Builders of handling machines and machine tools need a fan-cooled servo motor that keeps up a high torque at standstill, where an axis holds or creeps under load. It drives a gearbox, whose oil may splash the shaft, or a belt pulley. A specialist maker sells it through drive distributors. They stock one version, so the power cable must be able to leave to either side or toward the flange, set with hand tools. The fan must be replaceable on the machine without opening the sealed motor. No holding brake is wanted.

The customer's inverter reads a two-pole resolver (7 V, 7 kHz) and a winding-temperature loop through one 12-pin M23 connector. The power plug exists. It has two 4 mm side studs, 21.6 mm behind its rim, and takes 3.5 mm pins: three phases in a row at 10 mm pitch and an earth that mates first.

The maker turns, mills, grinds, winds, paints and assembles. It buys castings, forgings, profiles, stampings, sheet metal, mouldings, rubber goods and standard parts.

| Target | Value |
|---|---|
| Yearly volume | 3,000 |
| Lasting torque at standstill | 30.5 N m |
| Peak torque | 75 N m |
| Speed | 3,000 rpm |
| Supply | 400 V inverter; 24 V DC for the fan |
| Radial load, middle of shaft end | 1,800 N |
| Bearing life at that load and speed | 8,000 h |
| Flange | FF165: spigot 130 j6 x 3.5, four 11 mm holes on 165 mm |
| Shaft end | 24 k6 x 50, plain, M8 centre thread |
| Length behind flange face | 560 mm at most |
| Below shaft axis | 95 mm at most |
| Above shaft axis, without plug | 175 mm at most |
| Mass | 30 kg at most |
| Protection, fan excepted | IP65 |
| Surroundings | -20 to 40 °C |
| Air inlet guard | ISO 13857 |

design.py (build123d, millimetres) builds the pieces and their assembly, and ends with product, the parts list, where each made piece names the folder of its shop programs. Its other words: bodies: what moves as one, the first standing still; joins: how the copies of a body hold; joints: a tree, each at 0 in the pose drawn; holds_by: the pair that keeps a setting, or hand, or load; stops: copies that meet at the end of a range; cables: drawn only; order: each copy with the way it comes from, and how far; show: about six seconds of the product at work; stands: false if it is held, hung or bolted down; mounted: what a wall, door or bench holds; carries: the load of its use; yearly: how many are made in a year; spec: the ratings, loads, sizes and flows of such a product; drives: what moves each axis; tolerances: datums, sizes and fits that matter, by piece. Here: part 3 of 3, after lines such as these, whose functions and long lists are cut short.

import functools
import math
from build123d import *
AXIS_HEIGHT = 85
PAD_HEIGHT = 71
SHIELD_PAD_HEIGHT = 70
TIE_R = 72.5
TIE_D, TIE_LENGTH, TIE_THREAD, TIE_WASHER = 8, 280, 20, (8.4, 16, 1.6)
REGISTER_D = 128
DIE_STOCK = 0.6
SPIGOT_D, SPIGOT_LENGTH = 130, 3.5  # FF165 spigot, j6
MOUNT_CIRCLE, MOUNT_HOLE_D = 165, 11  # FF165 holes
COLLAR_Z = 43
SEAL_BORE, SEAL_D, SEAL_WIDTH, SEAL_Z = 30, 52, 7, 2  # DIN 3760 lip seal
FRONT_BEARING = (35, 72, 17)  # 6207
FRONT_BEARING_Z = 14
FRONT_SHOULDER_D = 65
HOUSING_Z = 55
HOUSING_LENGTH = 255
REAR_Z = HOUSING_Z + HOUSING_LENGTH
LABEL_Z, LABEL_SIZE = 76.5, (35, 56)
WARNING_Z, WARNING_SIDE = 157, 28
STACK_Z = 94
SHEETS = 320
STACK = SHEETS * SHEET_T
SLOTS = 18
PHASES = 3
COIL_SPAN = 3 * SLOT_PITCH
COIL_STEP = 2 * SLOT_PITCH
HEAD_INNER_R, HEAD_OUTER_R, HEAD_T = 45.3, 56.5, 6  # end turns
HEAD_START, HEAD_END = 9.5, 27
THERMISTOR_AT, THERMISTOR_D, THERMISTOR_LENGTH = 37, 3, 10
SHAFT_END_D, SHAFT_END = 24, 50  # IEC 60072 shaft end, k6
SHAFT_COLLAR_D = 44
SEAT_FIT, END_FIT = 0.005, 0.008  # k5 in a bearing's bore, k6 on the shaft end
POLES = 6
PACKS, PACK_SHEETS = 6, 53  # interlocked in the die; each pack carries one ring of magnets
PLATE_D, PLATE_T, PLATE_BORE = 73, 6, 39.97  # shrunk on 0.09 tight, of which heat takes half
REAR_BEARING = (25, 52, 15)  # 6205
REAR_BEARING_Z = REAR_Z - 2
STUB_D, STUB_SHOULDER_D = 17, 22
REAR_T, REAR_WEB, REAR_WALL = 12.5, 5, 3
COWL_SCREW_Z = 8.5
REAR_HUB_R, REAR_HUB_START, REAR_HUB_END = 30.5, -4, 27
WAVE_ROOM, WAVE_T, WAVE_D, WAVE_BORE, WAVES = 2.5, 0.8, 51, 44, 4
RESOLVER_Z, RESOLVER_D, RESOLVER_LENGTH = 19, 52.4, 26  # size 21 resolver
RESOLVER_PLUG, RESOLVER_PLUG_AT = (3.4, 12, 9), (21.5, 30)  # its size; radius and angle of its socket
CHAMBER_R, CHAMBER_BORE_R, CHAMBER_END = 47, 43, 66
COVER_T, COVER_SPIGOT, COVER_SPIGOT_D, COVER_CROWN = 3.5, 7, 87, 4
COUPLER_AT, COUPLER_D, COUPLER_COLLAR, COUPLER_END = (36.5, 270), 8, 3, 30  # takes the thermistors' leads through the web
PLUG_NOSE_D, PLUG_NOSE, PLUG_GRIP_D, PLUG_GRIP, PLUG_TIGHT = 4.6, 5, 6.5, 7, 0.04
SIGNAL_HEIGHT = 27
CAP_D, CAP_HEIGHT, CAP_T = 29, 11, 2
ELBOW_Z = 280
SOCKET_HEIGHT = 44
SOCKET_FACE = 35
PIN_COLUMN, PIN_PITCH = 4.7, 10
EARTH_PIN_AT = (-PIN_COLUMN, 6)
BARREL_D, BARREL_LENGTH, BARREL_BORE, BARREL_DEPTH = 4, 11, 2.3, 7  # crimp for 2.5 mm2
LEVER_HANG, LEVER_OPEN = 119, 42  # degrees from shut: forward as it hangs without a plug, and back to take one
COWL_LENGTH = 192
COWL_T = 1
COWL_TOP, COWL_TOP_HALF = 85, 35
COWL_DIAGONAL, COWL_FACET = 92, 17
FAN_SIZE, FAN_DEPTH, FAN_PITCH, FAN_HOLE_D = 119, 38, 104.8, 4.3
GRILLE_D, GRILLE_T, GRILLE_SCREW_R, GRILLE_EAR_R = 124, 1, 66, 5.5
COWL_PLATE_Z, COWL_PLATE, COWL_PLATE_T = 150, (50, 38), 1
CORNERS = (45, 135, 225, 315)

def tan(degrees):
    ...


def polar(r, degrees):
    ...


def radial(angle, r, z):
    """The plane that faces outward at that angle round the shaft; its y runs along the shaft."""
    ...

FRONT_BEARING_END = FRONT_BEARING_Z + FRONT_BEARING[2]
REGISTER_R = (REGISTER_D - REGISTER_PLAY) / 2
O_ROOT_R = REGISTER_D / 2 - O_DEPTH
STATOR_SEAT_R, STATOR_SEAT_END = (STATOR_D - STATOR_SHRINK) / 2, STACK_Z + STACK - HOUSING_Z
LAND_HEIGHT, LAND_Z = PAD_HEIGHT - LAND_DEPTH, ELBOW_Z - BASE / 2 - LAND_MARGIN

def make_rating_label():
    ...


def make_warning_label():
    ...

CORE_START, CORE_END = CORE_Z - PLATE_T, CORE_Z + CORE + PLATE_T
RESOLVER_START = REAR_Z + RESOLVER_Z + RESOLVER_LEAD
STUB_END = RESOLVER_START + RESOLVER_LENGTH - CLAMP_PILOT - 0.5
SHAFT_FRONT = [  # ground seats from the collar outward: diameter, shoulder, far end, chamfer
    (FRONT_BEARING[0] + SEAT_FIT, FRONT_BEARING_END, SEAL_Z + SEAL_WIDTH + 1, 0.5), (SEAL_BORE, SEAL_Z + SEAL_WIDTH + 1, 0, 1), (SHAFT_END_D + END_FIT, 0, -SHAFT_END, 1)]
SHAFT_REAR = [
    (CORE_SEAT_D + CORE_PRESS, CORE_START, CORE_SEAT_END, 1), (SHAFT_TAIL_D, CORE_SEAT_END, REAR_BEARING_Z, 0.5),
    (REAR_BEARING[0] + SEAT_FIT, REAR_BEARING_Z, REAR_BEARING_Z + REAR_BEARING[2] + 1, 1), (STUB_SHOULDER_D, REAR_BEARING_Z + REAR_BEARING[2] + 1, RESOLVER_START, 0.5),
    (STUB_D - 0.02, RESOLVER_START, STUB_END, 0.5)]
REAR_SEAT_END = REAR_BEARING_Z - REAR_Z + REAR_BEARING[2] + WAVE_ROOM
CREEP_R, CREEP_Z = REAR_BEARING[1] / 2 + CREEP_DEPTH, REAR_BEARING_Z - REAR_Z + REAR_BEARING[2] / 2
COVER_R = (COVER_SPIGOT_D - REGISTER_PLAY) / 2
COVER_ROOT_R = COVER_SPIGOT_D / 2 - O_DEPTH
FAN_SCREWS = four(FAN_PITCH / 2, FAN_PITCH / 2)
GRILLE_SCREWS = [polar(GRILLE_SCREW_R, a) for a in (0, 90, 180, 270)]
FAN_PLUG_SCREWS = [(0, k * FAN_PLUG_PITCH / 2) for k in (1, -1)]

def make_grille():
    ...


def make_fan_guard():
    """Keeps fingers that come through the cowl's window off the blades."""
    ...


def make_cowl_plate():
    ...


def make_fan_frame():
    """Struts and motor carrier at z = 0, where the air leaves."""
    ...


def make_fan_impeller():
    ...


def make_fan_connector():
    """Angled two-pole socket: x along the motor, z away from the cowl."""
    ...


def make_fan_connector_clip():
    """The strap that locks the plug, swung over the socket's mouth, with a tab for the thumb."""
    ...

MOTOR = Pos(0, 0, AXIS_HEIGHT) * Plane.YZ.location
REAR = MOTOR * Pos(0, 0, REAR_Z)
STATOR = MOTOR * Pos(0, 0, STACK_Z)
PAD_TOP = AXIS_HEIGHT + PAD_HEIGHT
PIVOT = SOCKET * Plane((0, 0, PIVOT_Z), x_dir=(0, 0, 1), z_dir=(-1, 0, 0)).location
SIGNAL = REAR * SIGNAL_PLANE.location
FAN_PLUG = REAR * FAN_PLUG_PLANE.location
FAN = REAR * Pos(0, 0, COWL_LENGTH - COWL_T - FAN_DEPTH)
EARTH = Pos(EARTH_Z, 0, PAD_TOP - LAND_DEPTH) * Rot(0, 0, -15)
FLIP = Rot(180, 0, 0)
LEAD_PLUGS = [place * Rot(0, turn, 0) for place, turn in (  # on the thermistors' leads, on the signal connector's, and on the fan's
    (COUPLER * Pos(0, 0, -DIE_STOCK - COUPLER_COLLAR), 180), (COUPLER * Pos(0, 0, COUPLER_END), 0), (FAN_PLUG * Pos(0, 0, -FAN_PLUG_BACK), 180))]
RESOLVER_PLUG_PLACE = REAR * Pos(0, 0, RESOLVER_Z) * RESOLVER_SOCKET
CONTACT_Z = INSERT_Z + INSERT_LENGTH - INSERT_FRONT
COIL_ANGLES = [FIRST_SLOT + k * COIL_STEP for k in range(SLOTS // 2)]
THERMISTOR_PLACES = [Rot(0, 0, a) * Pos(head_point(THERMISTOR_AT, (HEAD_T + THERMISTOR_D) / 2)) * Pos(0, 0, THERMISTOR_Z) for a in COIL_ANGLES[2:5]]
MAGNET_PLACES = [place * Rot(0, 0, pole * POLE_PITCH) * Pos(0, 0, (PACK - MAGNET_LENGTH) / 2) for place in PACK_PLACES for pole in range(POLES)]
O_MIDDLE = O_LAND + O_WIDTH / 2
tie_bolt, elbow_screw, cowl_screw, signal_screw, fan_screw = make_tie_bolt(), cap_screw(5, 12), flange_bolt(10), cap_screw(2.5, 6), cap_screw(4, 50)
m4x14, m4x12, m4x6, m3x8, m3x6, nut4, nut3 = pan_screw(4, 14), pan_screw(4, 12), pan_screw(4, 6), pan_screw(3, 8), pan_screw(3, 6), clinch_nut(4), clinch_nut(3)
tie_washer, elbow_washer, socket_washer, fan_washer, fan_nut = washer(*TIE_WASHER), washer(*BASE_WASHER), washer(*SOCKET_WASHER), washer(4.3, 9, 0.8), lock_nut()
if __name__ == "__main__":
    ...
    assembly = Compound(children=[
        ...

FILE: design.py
        *[REAR * radial(a, COWL_DIAGONAL, COWL_SCREW_Z).location * cowl_screw for a in CORNERS],  # Cowl screw
        FAN * make_fan_frame(),  # Fan frame-1
        FAN * make_fan_impeller(),  # Fan impeller-1
        *[REAR * Pos(*at, COWL_LENGTH) * fan_screw for at in FAN_SCREWS],  # Fan screw
        FAN * Pos(0, 0, -GRILLE_T) * Rot(0, 0, 45) * make_fan_guard(),  # Fan guard-1
        *[FAN * Pos(*at, -GRILLE_T) * FLIP * fan_washer for at in FAN_SCREWS],  # Fan washer
        *[FAN * Pos(*at, -GRILLE_T - 0.8) * FLIP * fan_nut for at in FAN_SCREWS],  # Fan nut
        REAR * Pos(0, 0, COWL_LENGTH) * make_grille(),  # Grille-1
        *[REAR * Pos(*at, COWL_LENGTH - COWL_T) * FLIP * nut4 for at in GRILLE_SCREWS],  # Grille nut
        *[REAR * Pos(*at, COWL_LENGTH + GRILLE_T) * m4x6 for at in GRILLE_SCREWS],  # Grille screw, thread lock
        FAN_PLUG * make_fan_connector(),  # Fan connector-1
        FAN_PLUG * make_fan_connector_clip(),  # Fan connector clip-1
        *[FAN_PLUG * Pos(*at, -COWL_T) * FLIP * nut3 for at in FAN_PLUG_SCREWS],  # Fan connector nut
        *[FAN_PLUG * Pos(*at, 3) * m3x6 for at in FAN_PLUG_SCREWS],  # Fan connector screw, thread lock
        Pos(REAR_Z + COWL_PLATE_Z, 0, AXIS_HEIGHT + COWL_TOP) * make_cowl_plate(),  # Cowl plate-1
        Pos(LABEL_Z, 0, PAD_TOP) * make_rating_label(),  # Rating label-1
        Pos(WARNING_Z, 0, PAD_TOP) * make_warning_label(),  # Warning label-1
    ])


# ================================================================ the product
def copies(name, count, first=1):
    return [f"{name}-{k}" for k in range(first, first + count)]


def made(folder, material, finish, **more):
    return {"folder": folder, "material": material, "finish": finish, **more}


def bought(name, finish, material, grams, **more):
    return {"bought": name, "finish": finish, "material": material, "grams": grams, **more}


def thread(male, d, pitch, start, end):
    return {"male": male, "d": d, "pitch": pitch, "from": list(start), "to": list(end)}


def point(place, *at):
    return list((place * Pos(*at)).position)


def way(place, *along):
    return list(Vector(point(place, *along)) - place.position)

def put(names, come_from=None, travel=None, **more):
    return {"put": [names] if isinstance(names, str) else names} | ({"from": come_from, "travel": travel} if come_from else {}) | more


def with_washers(screw, washer_name, come_from, travel):
    """Four screws, each with its washer captive on it."""
    pairs = zip(copies(screw, 4), copies(washer_name, 4))
    return [step for name, ring in pairs for step in ({"group": ring.lower(), "steps": [put(name), put(ring, [-v for v in come_from], 20)]}, put(f"@{ring.lower()}", come_from, travel))]


def lead(d, finish, place, corners, bend=None):
    """A wire along straight runs between corners, which it takes at a radius of over three diameters."""
    spots = [Vector(point(place, *at)) for at in corners]
    runs = [(b - a).normalized() for a, b in zip(spots, spots[1:])]
    through = [(spots[0], runs[0])]
    for corner, before, after in zip(spots[1:], runs, runs[1:]):
        back = (bend or 3.4 * d) * tan(before.get_angle(after) / 2)
        through += [(corner - before * back, before), (corner + after * back, after)]
    return {"d": d, "finish": finish, "through": [["frame", list(at), list(along)] for at, along in [*through, (spots[-1], runs[-1])]]}


BLACK = "#2b2c28 paint"
FORWARD, REARWARD, UP, TO_VIEWER, FROM_BEHIND = [-1, 0, 0], [1, 0, 0], [0, 0, 1], [0, -1, 0], [0, 1, 0]
SHEET_STEEL = "electrical steel M400-50A"
FRONT_BEARING_NAME = "ball bearing 6207-2Z C3, 35 x 72 x 17"
REAR_BEARING_NAME = "ball bearing 6205-2Z C3, 25 x 52 x 15"
RESOLVER_NAME = "hollow-shaft resolver with keyway and six-pole socket, size 21, two poles, 7 V 7 kHz"
FAN_NAME = "axial fan 119 x 119 x 38 with external-rotor motor, 24 V DC 5 W, 3000 rpm, ribbed corners"
FAN_CONNECTOR_NAME = "angled socket 2 poles + PE, 24 V 10 A, with locking clip"
PIECES = {
    "Front shield": made("front_shield", "cast iron", BLACK, threads=[thread(False, 8, 1.25, (*polar(TIE_R, a), HOUSING_Z), (*polar(TIE_R, a), COLLAR_Z)) for a in CORNERS]),
    "Housing": made("housing", "aluminium 6063-T6", BLACK),
    "Rear shield": made("rear_shield", "aluminium A380", BLACK),
    "Resolver cover": made("resolver_cover", "aluminium A380", BLACK),
    "Tie bolt, thread lock": made("tie_bolt", "bolt steel 23MnB4", "blackened steel", threads=[thread(True, TIE_D, 1.25, (0, 0, -TIE_LENGTH), (0, 0, TIE_THREAD - TIE_LENGTH))]),
    "Stator sheet": made("stator_sheet", SHEET_STEEL, "steel"),
    "Rotor sheet": made("rotor_sheet", SHEET_STEEL, "steel"),
    "Rotor end sheet": made("rotor_end_sheet", SHEET_STEEL, "steel"),
    "Shaft": made("shaft", "steel C45", "bright steel"),
    "Balancing plate": made("balancing_plate", "aluminium 6061-T6", "aluminium"),
    "Resolver clamp": made("resolver_clamp", "free-cutting steel 11SMnPb30", "zinc steel"),
    "Power elbow": made("power_elbow", "aluminium A380", BLACK),
    "Socket shell": made("socket_shell", "aluminium A380", BLACK),
    "Contact frame": made("contact_frame", "PA6-GF30 V0", "#c9c8bb plastic"),
    "Contact insert": made("contact_insert", "PA6-GF30 V0", "black plastic"),
    "Contact retainer": made("contact_retainer", "PA6-GF30 V0", "black plastic"),
    "Power contact": made("power_contact", "brass C360", "silver"),
    "Earth contact": made("earth_contact", "brass C360", "silver"),
    "Plug seal": made("plug_seal", "silicone", "#b4b5a8 rubber"),  # 40 Shore A
    "Insert gasket": made("insert_gasket", "rubber NBR", "black rubber"),
    "Latch lever": made("latch_lever", "stainless steel 304", BLACK),
    "Latch pin": made("latch_pin", "stainless steel 304", "stainless steel", set=True),
    "Cowl": made("cowl", "steel DC01", BLACK),
    "Cowl plate": made("cowl_plate", "aluminium 5052-H32", BLACK),
    "Grille": made("grille", "steel DC01", BLACK),
    "Fan guard": made("fan_guard", "steel DC01", BLACK),
    "Phase winding": bought("enamelled copper wire 3 x 1.0 mm, grade 2, 200 C, 3 x 20 turns, 400 V 21 A", "copper", "copper", 640),
    "Slot liner": bought("slot insulation, aramid and polyester laminate 0.3 mm, class F, creased and cut to 168", "#e8dfc0 plastic", "aramid paper", 1.8),
    "Slot wedge": bought("slot closure, aramid and polyester laminate 0.35 mm, class F, creased to a U and cut to 168", "#e8dfc0 plastic", "aramid paper", 1),
    "Impregnating resin": bought("impregnating resin, polyester-imide, class H, dipped and baked", "#b07a2a plastic", "polyester resin", 30),
    "Phase separator": bought("phase insulation, aramid paper 0.3 mm, class H", "#e8dfc0 plastic", "aramid paper", 0.1, flexible=True),
    "Lacing tape": bought("lacing tape, glass braid 3 x 0.3", "white fabric", "glass fabric", 0.1),
    "End turn band": bought("insulating tape, aramid 25 x 0.3, class H", "#e8dfc0 plastic", "aramid paper", 2.8),
    "Thermistor": bought("PTC thermistor DIN 44082, 150 C", "#c0281e plastic", "ceramic", 0.3),
    # magnetised on the finished rotor, north and south in turn
    "Magnet": bought("NdFeB arc magnet N38UH, R37 x R33.5 x 52 degrees x 26.3, nickel-plated", "nickel", "NdFeB", 22),
    "Rotor bandage": bought("banding tape, resin-impregnated glass 0.3 mm, class H", "#c9a85a plastic", "glass-epoxy", 21),
    "Front bearing inner ring": bought(FRONT_BEARING_NAME, "bright steel", "bearing steel 100Cr6", 90),
    "Front bearing outer ring": bought(FRONT_BEARING_NAME, "bright steel", "bearing steel 100Cr6", 200),
    "Rear bearing inner ring": bought(REAR_BEARING_NAME, "bright steel", "bearing steel 100Cr6", 40),
    "Rear bearing outer ring": bought(REAR_BEARING_NAME, "bright steel", "bearing steel 100Cr6", 88),
    "Bore circlip": bought("circlip DIN 472 72 x 2.5", "blackened steel", "spring steel", 18, flexible=True),
    "Shaft circlip": bought("circlip DIN 471 35 x 1.5", "blackened steel", "spring steel", 4, flexible=True),
    "Core key": bought("key steel DIN 6880 3 x 3, 140 long, round ends", "bright steel", "steel C45", 9.8),
    "Resolver key": bought("parallel key DIN 6885 A 3 x 3 x 12", "bright steel", "steel C45", 0.8),
    "Wave spring": bought("nested wave spring 51 x 44 for a 6205 bearing, two turns of 0.4, four waves, 4.8 high, 150 N at 2.5", "blackened steel", "spring steel", 3.3, flexible=True),
    "Shaft seal": bought("radial shaft seal DIN 3760 AS 30 x 52 x 7 FKM, greased", "#5a3a28 rubber", "rubber FKM", 14),
    "Shield O-ring": {"bought": "ORING 122x2", "material": "rubber NBR"},  # this and the next are stretched 2.5% in their grooves
    "Cover O-ring": {"bought": "ORING 82x2", "material": "rubber NBR"},
    "Bearing O-ring": {"bought": "ORING 52x1.5", "material": "rubber FKM"},
    "Elbow O-ring": {"bought": "ORING 46x2", "material": "rubber NBR"},
    "Lead coupler": bought("bulkhead coupler M8 x 1, two poles, keyed, 60 V 3 A", "nickel", "brass", 6, threads=[thread(True, COUPLER_D, 1, (0, 0, -DIE_STOCK), (0, 0, REAR_WEB + 1))]),
    "Lead plug": bought("keyed plug, two poles, 60 V 3 A", "white plastic", "PA6", 0.6),
    "Resolver plug": bought("keyed plug, six poles at 2 mm, 100 V 2 A", "white plastic", "PA6", 0.5),
    "Resolver stator": bought(RESOLVER_NAME, "aluminium", "steel", 190),
    "Resolver rotor": bought(RESOLVER_NAME, "steel", "steel", 90),
    "Signal connector": bought("flange receptacle M23, 12 pins, IP67, with its seal", BLACK, "zinc", 45, threads=[thread(True, 23, 1, (0, 0, SIGNAL_HEIGHT), (0, 0, SIGNAL_HEIGHT - CAP_HEIGHT + 1))]),
    "Signal cap": bought("protective screw cap M23 x 1", BLACK, "zinc", 20, threads=[thread(False, 23, 1, (0, 0, CAP_T - CAP_HEIGHT), (0, 0, 0))]),
    "Fan frame": bought(FAN_NAME, "black plastic", "PBT-GF30", 200),
    "Fan impeller": bought(FAN_NAME, "black plastic", "PA6-GF30", 110),
    "Fan connector": bought(FAN_CONNECTOR_NAME, BLACK, "PA6-GF30", 22),
    "Fan connector clip": bought(FAN_CONNECTOR_NAME, BLACK, "stainless steel 304", 4),
    "Earth lug": bought("ring lug DIN 46234 M4 for 2.5 mm2, upright barrel", "tin", "copper", 1.2),
    "Rating label": bought("self-adhesive polyester label 56 x 35", "white plastic", "PET", 0.5),
    "Warning label": bought("self-adhesive warning triangle, 25 mm", "#e6d070 plastic", "PET", 0.1),
    "Shield dowel": {"bought": "ISO2338 4x10"},
    "Tie washer": {"bought": "ISO7089 M8"},
    "Elbow washer": bought("ribbed safety washer 5.3 x 9 x 0.6", "blackened steel", "spring steel", 0.2),
    "Socket washer": bought("ribbed safety washer 4.3 x 7 x 0.5", "blackened steel", "spring steel", 0.1),
    "Clamp screw, thread lock": {"bought": "ISO4762 M6x16"},
    "Elbow screw, thread lock": {"bought": "ISO4762 M5x12", "finish": BLACK},
    "Cowl screw": bought("serrated hexagon flange bolt DIN 6921 M5 x 10", BLACK, "bolt steel 23MnB4", 4, threads=[thread(True, 5, 0.8, (0, 0, 0), (0, 0, -10))]),
    "Socket screw, thread lock": {"bought": "ISO7045 M4x14", "finish": BLACK},
    "Cover screw, thread lock": {"bought": "ISO7045 M4x12"},
    "Earth screw": {"bought": "ISO7045 M4x8"},
    "Earth washer": {"bought": "DIN137 M4"},
    "Fan screw": {"bought": "ISO4762 M4x50", "finish": BLACK},
    "Fan washer": {"bought": "ISO7089 M4"},
    "Fan nut": {"bought": "ISO10511 M4"},
    "Grille screw, thread lock": {"bought": "ISO7045 M4x6", "finish": BLACK},
    "Resolver screw, thread lock": {"bought": "ISO7045 M3x8"},
    "Signal screw, thread lock": {"bought": "ISO4762 M2.5x6", "finish": BLACK},
    "Fan connector screw, thread lock": {"bought": "ISO7045 M3x6", "finish": BLACK},
    "Grille nut": {"bought": "CLINCH M4"},
    "Fan connector nut": {"bought": "CLINCH M3"},
}

STATOR_SHEETS = copies("Stator sheet", SHEETS)
ROTOR_PACKS = [[*copies("Rotor sheet", PACK_SHEETS - 1, 1 + k * (PACK_SHEETS - 1)), f"Rotor end sheet-{k + 1}"] for k in range(PACKS)]
ROTOR_SHEETS = [sheet for pack in ROTOR_PACKS for sheet in pack]
MAGNETS, WINDINGS = copies("Magnet", len(MAGNET_PLACES)), copies("Phase winding", PHASES)
COILS = len(COIL_ANGLES)
CONTACTS = [*copies("Power contact", PHASES), "Earth contact-1"]
JOINS = [
    *([a, b, "weld"] for a, b in zip(STATOR_SHEETS, STATOR_SHEETS[1:])),  # six seams, laid in the notches while the stack is under the press
    *([sheet, "Housing-1", "press"] for sheet in STATOR_SHEETS),  # shrunk in as one stack
    *([a, b, "press"] for pack in ROTOR_PACKS for a, b in zip(pack, pack[1:])),  # by their pegs
    *([sheet, "Shaft-1", "press"] for sheet in [*ROTOR_SHEETS, *copies("Balancing plate", 2)]),  # shrunk on hot, each up against the one before
    *([name, ROTOR_PACKS[k // POLES][PACK_SHEETS // 2], "glue"] for k, name in enumerate(MAGNETS)),
    *(["Rotor bandage-1", name, "glue"] for name in MAGNETS),  # its resin cures on the magnets
    *([f"Slot liner-{k + 1}", WINDINGS[(k // 2 if k % 2 == 0 else (k - 3) // 2) % PHASES], "glue"] for k in range(SLOTS)),  # the impregnating resin bonds these
    *([f"Slot liner-{k + 1}", STATOR_SHEETS[SHEETS // 2], "glue"] for k in range(SLOTS)),
    *([f"Slot wedge-{k + 1}", f"Slot liner-{k + 1}", "glue"] for k in range(SLOTS)),
    *([name, "Impregnating resin-1", "glue"] for name in [*copies("Slot wedge", SLOTS), STATOR_SHEETS[0], STATOR_SHEETS[-1]]),
    *([f"Phase separator-{k + 1}", WINDINGS[k % PHASES], "glue"] for k in range(2 * COILS)),
    *([f"Lacing tape-{k + 1}", WINDINGS[k % PHASES], "tie"] for k in range(2 * COILS)),
    *([name, WINDINGS[0], "tie"] for name in copies("End turn band", 2)),  # each is wound round all three phases
    *([f"Thermistor-{k + 1}", WINDINGS[(k + 2) % PHASES], "glue"] for k in range(PHASES)),
    ["Front bearing inner ring-1", "Shaft-1", "press"], ["Rear bearing inner ring-1", "Shaft-1", "press"],
    ["Shaft circlip-1", "Shaft-1", "snap"], ["Bore circlip-1", "Front shield-1", "snap"], ["Shaft seal-1", "Front shield-1", "press"],
    ["Shield dowel-1", "Front shield-1", "press"], ["Shield dowel-2", "Rear shield-1", "press"],
    ["Lead plug-1", "Lead coupler-1", "press"], ["Lead plug-2", "Lead coupler-1", "press"], ["Lead plug-3", "Fan connector-1", "press"], ["Resolver plug-1", "Resolver stator-1", "press"],
    ["Plug seal-1", "Contact frame-1", "press"],
    *([name, "Socket shell-1", "stake"] for name in copies("Latch pin", 2)),
    *([name, "Cowl-1", "press"] for name in [*copies("Grille nut", 4), *copies("Fan connector nut", 2)]),  # self-clinching
    ["Cowl plate-1", "Cowl-1", "glue"], ["Rating label-1", "Housing-1", "glue"], ["Warning label-1", "Housing-1", "glue"],
]

SIGNAL_WAY = way(SIGNAL, 0, 0, 1)
CORNER_WAYS = [way(MOTOR, *polar(1, a), 0) for a in CORNERS]
ORDER = [
    put("Housing-1"),
    {"group": "stator", "steps": [
        put(STATOR_SHEETS[0]), *(put(sheet, REARWARD, 5) for sheet in STATOR_SHEETS[1:]),  # the stack is pressed and welded before it is lined
        put(copies("Slot liner", SLOTS), REARWARD, STACK + 10),
        put(copies("Slot wedge", SLOTS), FORWARD, STACK + 10),  # the inserter draws them in together with the coils
        *(put(name, in_place="wound") for name in WINDINGS),
        put(copies("Phase separator", COILS), FORWARD, 30),
        put(copies("Phase separator", COILS, COILS + 1), in_place="threaded"),  # tucked in by hand under the coils' links
        put(copies("Thermistor", PHASES), REARWARD, 25), put(copies("Lacing tape", 2 * COILS), in_place="tied"), put(copies("End turn band", 2), in_place="wound"),
        put("Impregnating resin-1", in_place="poured")]},
    put("@stator", FORWARD, HOUSING_LENGTH),
    put("Earth lug-1", UP, 20), put("Earth washer-1", UP, 20), put("Earth screw-1", UP, 20),
    put("Elbow O-ring-1", UP, 20), put("Power elbow-1", UP, 30), *with_washers("Elbow screw, thread lock", "Elbow washer", UP, 70),
    {"group": "socket", "steps": [  # the leads' loops are drawn out through elbow, gasket and retainer, and the contacts crimped on; cables have no step
        put("Contact insert-1"), put(CONTACTS, FROM_BEHIND, 35), put("Contact retainer-1", FROM_BEHIND, 15), put("Contact frame-1", TO_VIEWER, 35), put("Socket shell-1", TO_VIEWER, 40),
        put("Insert gasket-1", FROM_BEHIND, 10), put("Plug seal-1", TO_VIEWER, 30)]},
    put("@socket", TO_VIEWER, 30), *with_washers("Socket screw, thread lock", "Socket washer", TO_VIEWER, 50),
    put("Latch lever-1", TO_VIEWER, 40), *(put(f"Latch pin-{k}", path=[[inward, 0, 0], [0, -30, 0]]) for k, inward in ((1, -10), (2, 10))),  # from inside; hand tongs rivet them
    *({"group": f"pack {k}", "steps": [put(pack[0]), *(put(sheet, REARWARD, 5) for sheet in pack[1:])]} for k, pack in enumerate(ROTOR_PACKS, 1)),
    {"group": "rotor", "steps": [
        put("Shaft-1"), put("Balancing plate-1", REARWARD, STUB_END - CORE_START + 5), put("Core key-1", UP, 10),
        *(put(name, REARWARD, STUB_END - CORE_START + 5) for name in [*(f"@pack {k + 1}" for k in range(PACKS)), "Balancing plate-2"]),
        *(put(name, way(place, 1, 0, 0), 15) for name, place in zip(MAGNETS, MAGNET_PLACES)),
        put("Rotor bandage-1", in_place="wound"),
        put(["Rear bearing inner ring-1", "Rear bearing outer ring-1"], REARWARD, 60), put("Resolver key-1", UP, 30)]},
    {"group": "drive end", "steps": [
        put("Front shield-1"), put("Shield dowel-1", REARWARD, 20), put("Shield O-ring-1", REARWARD, 20),
        put(["Front bearing inner ring-1", "Front bearing outer ring-1"], REARWARD, 60), put("Bore circlip-1", REARWARD, 40),
        put("@rotor", REARWARD, 120), put("Shaft circlip-1", FORWARD, 70), put("Shaft seal-1", FORWARD, 70)]},
    put("@drive end", FORWARD, STUB_END - HOUSING_Z + 10),
    {"group": "rear end", "steps": [  # the thermistors' plug goes in while the shield stands a hand's width off
        put("Rear shield-1"), put("Shield dowel-2", FORWARD, 20), put("Shield O-ring-2", FORWARD, 20), put("Wave spring-1", FORWARD, 30), put("Bearing O-ring-1", FORWARD, 20),
        put("Lead coupler-1", FORWARD, 45), put("Lead plug-1", FORWARD, 15)]},
    put("@rear end", REARWARD, 70),
    put(copies("Tie washer", 4), REARWARD, 30), put(copies("Tie bolt, thread lock", 4), REARWARD, TIE_LENGTH + 10),
    put("Resolver rotor-1", REARWARD, 60), put("Resolver clamp-1", REARWARD, 40), put("Clamp screw, thread lock-1", REARWARD, 40),
    put("Resolver stator-1", REARWARD, 60), put(copies("Resolver screw, thread lock", 3), REARWARD, 60),  # its slots trim the zero, with direct current in one phase
    put("Signal connector-1", SIGNAL_WAY, 30), put(copies("Signal screw, thread lock", 4), SIGNAL_WAY, 40), put("Signal cap-1", SIGNAL_WAY, 20),
    put("Resolver plug-1", REARWARD, 30), put("Lead plug-2", REARWARD, 45),
    {"group": "cover", "steps": [put("Resolver cover-1"), put("Cover O-ring-1", FORWARD, 15)]},
    put("@cover", REARWARD, 20), put(copies("Cover screw, thread lock", 4), REARWARD, 25),
    {"group": "blower", "steps": [
        put("Cowl-1"), put(copies("Grille nut", 4), FORWARD, COWL_LENGTH), put(copies("Fan connector nut", 2), FROM_BEHIND, 20), put("Cowl plate-1", UP, 10),
        put(["Fan frame-1", "Fan impeller-1"], FORWARD, COWL_LENGTH), put(copies("Fan screw", 4), REARWARD, 55),
        put("Fan guard-1", FORWARD, COWL_LENGTH), put(copies("Fan washer", 4), FORWARD, COWL_LENGTH), put(copies("Fan nut", 4), FORWARD, COWL_LENGTH),
        put("Grille-1", REARWARD, 15), put(copies("Grille screw, thread lock", 4), REARWARD, 20),
        put(["Fan connector-1", "Fan connector clip-1"], TO_VIEWER, 20), put(copies("Fan connector screw, thread lock", 2), TO_VIEWER, 30),
        put("Lead plug-3", path=[[0, 15, 0], [-COWL_LENGTH, 0, 0]])]},
    *(put(f"Cowl screw-{k + 1}", along, 25) for k, along in enumerate(CORNER_WAYS)),
    put("@blower", REARWARD, 100),  # it rides up the lugs, and its slots slide under the screws' heads, which are then drawn tight
    put(["Rating label-1", "Warning label-1"], UP, 10),
]

# Supply and signals; the inverter, its stop circuit and the 24 V supply stand in a cabinet and are left out.
#   motor: 3 x 400 V from the inverter, 21 A lasting and 58 A at peak; three power contacts, 2.5 mm2 leads, windings in star
#   fuses, current limit and the trip on overheating are the inverter's; its plugs, with their cable glands, are left out with it
#   earth: the leading contact, a 2.5 mm2 lead and a ring lug on the housing's bare land; elbow and shell are bonded by bare joint faces and ribbed washers
#   resolver: 7 V 7 kHz 70 mA excitation, sine and cosine; three twisted pairs from its plug to the signal connector, each drawn as one cable
#   thermistors: three in series, 2.5 V at most, by the coupler in the rear shield and two pins of the signal connector to the inverter's trip input
#   fan: 24 V DC 0.25 A, two leads with a plug in the back of the fan connector; its driver is in its hub
# Each lead has a loop, so that what it ends on can be held clear of the motor and wired; the cord that then ties the loops to the lacing is left out
HEAD_Z = STACK_Z + STACK + HEAD_END
BARREL_X = BARREL_LENGTH - SOCKET_FACE - CONTACT_Z  # the insulation ends at the crimp barrel's mouth
SOCKET_Y = LAND_HEIGHT + SOCKET_HEIGHT
PHASE_WAYS = [  # the loop over the end turns and its level, where the lead rises into the elbow, and its row of the insert
    ([(31, 3), (55, 3), (50, 30), (30, 49)], 293.5, 7, 1), ([(12, 24), (38, 12), (51, 32), (26, 51)], 298, 0, 0), ([(-31, 3), (-55, 3), (-50, 30), (-30, 49)], 293.5, -7, -1)]


def on_motor(place, *at):
    return tuple(point(MOTOR.inverse() * place, *at))


def round_shaft(r, angles, z):
    return [(*polar(r, a), z) for a in angles]


def phase_lead(angle, loop, z, x, row, finish):
    start, height, column = polar(HEAD_INNER_R, angle), SOCKET_Y + row * PIN_PITCH, ELBOW_Z + PIN_COLUMN
    rise = [(x, loop[-1][1], z), (x, LAND_HEIGHT + 3, z - 2), (x, height - 15, column), (x, height, column), (BARREL_X, height, column)]
    return lead(3.2, finish, MOTOR, [(*start, HEAD_Z), *((*at, z) for at in [start, *loop]), *rise])


def earth_lead():
    lug, height, column = on_motor(EARTH, 0, 7, 8), SOCKET_Y + EARTH_PIN_AT[1], ELBOW_Z + EARTH_PIN_AT[0]
    high, low = LAND_HEIGHT + 33, LAND_HEIGHT + 10
    loop = [(lug[0], lug[1] + 3, lug[2]), (9, high, column - 5), (-14, high, column - 3), (-14, low, column), (9, low, column + 2), (8, height, column)]
    return lead(3.2, "#9ab830 plastic", MOTOR, [lug, *loop, (BARREL_X, height, column)], 3.1 * 3.2)


def star_link(first, second, r):
    steps = [first + (second - first) * t for t in (0, 0.5, 1)]
    return lead(2.4, "white plastic", MOTOR, [(*polar(r[0], steps[0]), HEAD_Z), (*polar(r[0], steps[0]), HEAD_Z + 9), (*polar(r[1], steps[2]), HEAD_Z + 9), (*polar(r[1], steps[2]), HEAD_Z)])


def sensor_tip(k, side):
    return on_motor(STATOR * THERMISTOR_PLACES[k], side * 0.5, side * 0.5, THERMISTOR_LENGTH)


def sensor_link(k):
    a, b = sensor_tip(k, 1), sensor_tip(k + 1, -1)
    return lead(1, "blue plastic", MOTOR, [a, (*a[:2], HEAD_Z + 5), (*b[:2], HEAD_Z + 5), b])


def sensor_lead(k, side, angles):
    tip, plug, z = sensor_tip(k, side), on_motor(LEAD_PLUGS[0], side, 0, PLUG_GRIP), HEAD_Z + 8 - side
    return lead(1, "black plastic", MOTOR, [tip, (*tip[:2], z), *round_shaft(53, angles, z), *round_shaft(COUPLER_AT[0], angles[-1:], z), (*plug[:2], z), plug])


def signal_lead(d, finish, plug, loop, across, along):
    """From a plug, round the chamber, and down to a contact at the back of the signal connector."""
    down, end = (on_motor(SIGNAL, across, along, z) for z in (-7 - 8 * d, -7))
    level = loop[0][2]
    return lead(d, finish, MOTOR, [plug, (*plug[:2], level), *loop, (*down[:2], level), down, end])


def sensor_pigtail(side):
    return signal_lead(1, "black plastic", on_motor(LEAD_PLUGS[1], side, 0, PLUG_GRIP), round_shaft(37, (235, 200, 170), REAR_Z + 55 + side), 6 - side, -3)


def resolver_pair(k, finish):
    plug = on_motor(RESOLVER_PLUG_PLACE, 0, 4 * k, RESOLVER_PLUG[2])
    return signal_lead(1.6, finish, plug, round_shaft(27, (-30, -90, -150, -185), REAR_Z + 64 + 2 * k), -3 * k, 5)


def fan_lead(side, finish):
    plug, x, fan_z = on_motor(LEAD_PLUGS[2], 0, 1.5 * side, PLUG_GRIP), 1.2 - FAN_SIZE / 2, on_motor(FAN, 0, 0, 0)[2]
    y, z = plug[1:]
    return lead(1.6, finish, MOTOR, [plug, (x, y, z), (x, y + 25, z + 22), (x, y, fan_z - 16), (x, y, fan_z)])


STAR = [a + (POLES // 2 - 1) * PHASES * COIL_STEP + COIL_SPAN for a in COIL_ANGLES[:PHASES]]
CABLES = [
    *(phase_lead(a, *run, finish) for a, run, finish in zip(COIL_ANGLES, PHASE_WAYS, ("black plastic", "red plastic", "blue plastic"))),
    star_link(STAR[0], STAR[1] - 1.5, (HEAD_OUTER_R, HEAD_OUTER_R)), star_link(STAR[1] + 1.5, STAR[2], (HEAD_OUTER_R, HEAD_OUTER_R)),
    earth_lead(),
    sensor_link(0), sensor_link(1), sensor_lead(0, -1, (200, 235, 270, 300, 330)), sensor_lead(2, 1, (270, 300, 330)), sensor_pigtail(-1), sensor_pigtail(1),
    *(resolver_pair(k, finish) for k, finish in ((-1, "#e89ab0 plastic"), (0, "red plastic"), (1, "yellow plastic"))),
    fan_lead(1, "red plastic"), fan_lead(-1, "blue plastic"),
]


def on_seat(step):
    d, shoulder, end, _ = step
    return [d / 2, 0, (shoulder + end) / 2]


ON_AXIS = [0, 0, AXIS_HEIGHT]
LATCH_RANGE = [-1, LEVER_HANG + LEVER_OPEN]
product = {
    "name": "Fan-cooled synchronous servo motor, frame 90L",
    "yearly": 3000,
    "pieces": PIECES,
    "bodies": {
        "frame": ["Front shield-1", "Housing-1"],
        "rotor": ["Shaft-1", *ROTOR_SHEETS, *MAGNETS, *copies("Balancing plate", 2), "Rotor bandage-1", "Front bearing inner ring-1", "Rear bearing inner ring-1",
                  "Shaft circlip-1", "Core key-1", "Resolver key-1", "Resolver rotor-1", "Resolver clamp-1", "Clamp screw, thread lock-1"],
        "impeller": ["Fan impeller-1"],
        "latch": ["Latch lever-1"],
    },
    "joins": JOINS,
    "joints": [
        {"name": "shaft", "type": "hinge", "on": "frame", "moves": "rotor", "at": ON_AXIS, "axis": [1, 0, 0]},
        {"name": "fan", "type": "hinge", "on": "frame", "moves": "impeller", "at": point(FAN, 0, 0, FAN_DEPTH / 2), "axis": [1, 0, 0]},
        # Without a plug the latch swings freely and hangs at its stop; on a plug it stays shut past the crest of its hooks.
        {"name": "latch", "type": "hinge", "on": "frame", "moves": "latch", "at": point(PIVOT, 0, 0, 0), "axis": way(PIVOT, 0, 0, 1), "range": LATCH_RANGE, "holds_by": "hand"},
    ],
    "stops": [{"joint": "latch", "at": LATCH_RANGE[0], "between": ["Latch lever-1", "Socket shell-1"]},
              {"joint": "latch", "at": LATCH_RANGE[1], "between": ["Latch lever-1", "Socket shell-1"]}],
    "drives": [
        {"joint": "shaft", "by": ["Phase winding-1", "Magnet-1"], "rated": 30.5, "peak": 75, "speed": 3000 * 6, "brake": False},  # by all three phases and all 36 magnets
        {"joint": "fan", "by": ["Fan frame-1", "Fan impeller-1"], "rated": 0.009, "peak": 0.02, "speed": 3000 * 6, "brake": False},
    ],
    "cables": CABLES,
    "order": ORDER,
    "show": [
        {"move": {"latch": LEVER_HANG + LEVER_OPEN - 3}, "seconds": 0.8},
        {"move": {"latch": LEVER_HANG}, "seconds": 0.4},
        {"move": {"shaft": 1080, "fan": 1800}, "seconds": 2.5, "steady": True},
        {"move": {"shaft": 360, "fan": 2880}, "seconds": 1.3},
        {"move": {"shaft": 720, "fan": 3600, "latch": 0}, "seconds": 1},
    ],
    # The plane faces keep the wave spring's room and the resolver's rotor within 0.25.
    "tolerances": {
        "Front shield": {"general": "ISO 2768-mK", "datums": [[0, MOUNT_CIRCLE / 2 - 14, 0], [SPIGOT_D / 2, 0, -1]], "features": [
            {"at": [SPIGOT_D / 2, 0, -1], "size": "js6"},  # j6, which lies 0.002 higher
            {"at": [REGISTER_R, 0, HOUSING_Z + 1], "size": "h7", "position": 0.04}, {"at": [O_ROOT_R, 0, HOUSING_Z + O_MIDDLE], "size": "h9", "ra": 1.6},
            {"at": [FRONT_BEARING[1] / 2, 0, FRONT_BEARING_Z + 8], "size": "H6", "position": 0.04, "ra": 0.8},
            {"at": [SEAL_D / 2, 0, SEAL_Z + SEAL_WIDTH / 2], "size": "H8", "position": 0.06, "ra": 1.6},
            {"at": [FRONT_SHOULDER_D / 2 + 1, 0, FRONT_BEARING_Z], "place": 0.04}, {"at": [0, SHIELD_PAD_HEIGHT - 3, HOUSING_Z], "place": 0.04}]},
        "Housing": {"general": "ISO 2768-mK", "datums": [[0, PAD_HEIGHT - 3, 0], [REGISTER_D / 2, 0, 4]], "features": [
            {"at": [REGISTER_D / 2, 0, 4], "size": "H7", "ra": 1.6}, {"at": [REGISTER_D / 2, 0, HOUSING_LENGTH - 4], "size": "H7", "position": 0.06, "ra": 1.6},
            {"at": [STATOR_SEAT_R, 0, HOUSING_LENGTH / 2], "size": "H8", "position": 0.06, "ra": 1.6}, {"at": [0, PAD_HEIGHT - 3, HOUSING_LENGTH], "place": 0.05}]},
        "Rear shield": {"general": "ISO 2768-mK", "datums": [[0, SHIELD_PAD_HEIGHT - 3, 0], [REGISTER_R, 0, -1]], "features": [
            {"at": [REGISTER_R, 0, -1], "size": "h7"}, {"at": [O_ROOT_R, 0, -O_MIDDLE], "size": "h9", "ra": 1.6},
            {"at": [REAR_BEARING[1] / 2, 0, CREEP_Z + 4], "size": "H6", "position": 0.04, "ra": 0.8}, {"at": [CREEP_R, 0, CREEP_Z], "size": "H9"},
            {"at": [RESOLVER_D / 2, 0, RESOLVER_Z + 4], "size": "H7", "position": 0.06}, {"at": [COVER_SPIGOT_D / 2, 0, CHAMBER_END - 4], "size": "H8", "ra": 1.6},
            {"at": [WAVE_BORE / 2 + 2, 0, REAR_SEAT_END], "place": 0.05}, {"at": [REAR_HUB_R - 2, 0, REAR_HUB_END], "place": 0.05}]},
        "Resolver cover": {"general": "ISO 2768-mK", "datums": [[CHAMBER_R - 1, 0, 0], [COVER_R, 0, -1]], "features": [
            {"at": [COVER_R, 0, -1], "size": "h8"}, {"at": [COVER_ROOT_R, 0, -O_MIDDLE], "size": "h9", "ra": 1.6}]},
        "Shaft": {"general": "ISO 2768-mK", "datums": [[SHAFT_COLLAR_D / 2 - 2, 0, FRONT_BEARING_END], on_seat(SHAFT_FRONT[0])], "features": [
            {"at": on_seat(SHAFT_FRONT[0]), "size": [0.002 - SEAT_FIT, 0.013 - SEAT_FIT], "ra": 0.4},  # 35 k5
            {"at": on_seat(SHAFT_FRONT[1]), "size": "h8", "position": 0.02, "ra": 0.4},  # plunge-ground for the seal
            {"at": on_seat(SHAFT_FRONT[2]), "size": [0.002 - END_FIT, 0.015 - END_FIT], "position": 0.02, "ra": 0.8},  # 24 k6
            {"at": on_seat(SHAFT_REAR[0]), "size": "js6", "position": 0.02, "ra": 0.8},
            {"at": on_seat(SHAFT_REAR[2]), "size": [0.002 - SEAT_FIT, 0.011 - SEAT_FIT], "position": 0.02, "ra": 0.4},  # 25 k5
            {"at": on_seat(SHAFT_REAR[4]), "size": "js6", "position": 0.02, "ra": 0.8},
            {"at": [REAR_BEARING[0] / 2 + 1.5, 0, REAR_BEARING_Z], "place": 0.05}, {"at": [STUB_D / 2 + 1, 0, RESOLVER_START], "place": 0.05}]},
        "Balancing plate": {"general": "ISO 2768-mK", "datums": [[PLATE_D / 2 - 5, 0, 0], [PLATE_BORE / 2, 0, PLATE_T / 2]], "features": [{"at": [PLATE_BORE / 2, 0, PLATE_T / 2], "size": "js7"}]},
    },
    "carries": [{"on": ["Shaft-1"], "newtons": 1800}],
    "stands": False,
    "mounted": ["Front shield-1"],
    "spec": {
        "size": [556, None, None],
        "grams": 24000,  # an estimate: 22 kg for the bare motor and 2 kg for cowl and fan
        "volts": 400,
        "watts": 9600,  # the lasting torque at standstill times full speed; at speed it lasts with less
        "ip": 65,  # the motor, with both plugs or caps on; cowl and fan are open
        "rpm": 3000,
        "celsius": [-20, 40],
        "mates": [["Front shield-1", "PCD 165"]],
        "loads": [{"joint": "shaft", "newton_metres": 75}, {"on": "Shaft-1", "newtons": 1800, "way": [0, 0, -1], "at": [-SHAFT_END / 2, 0, AXIS_HEIGHT]}],
    },
}
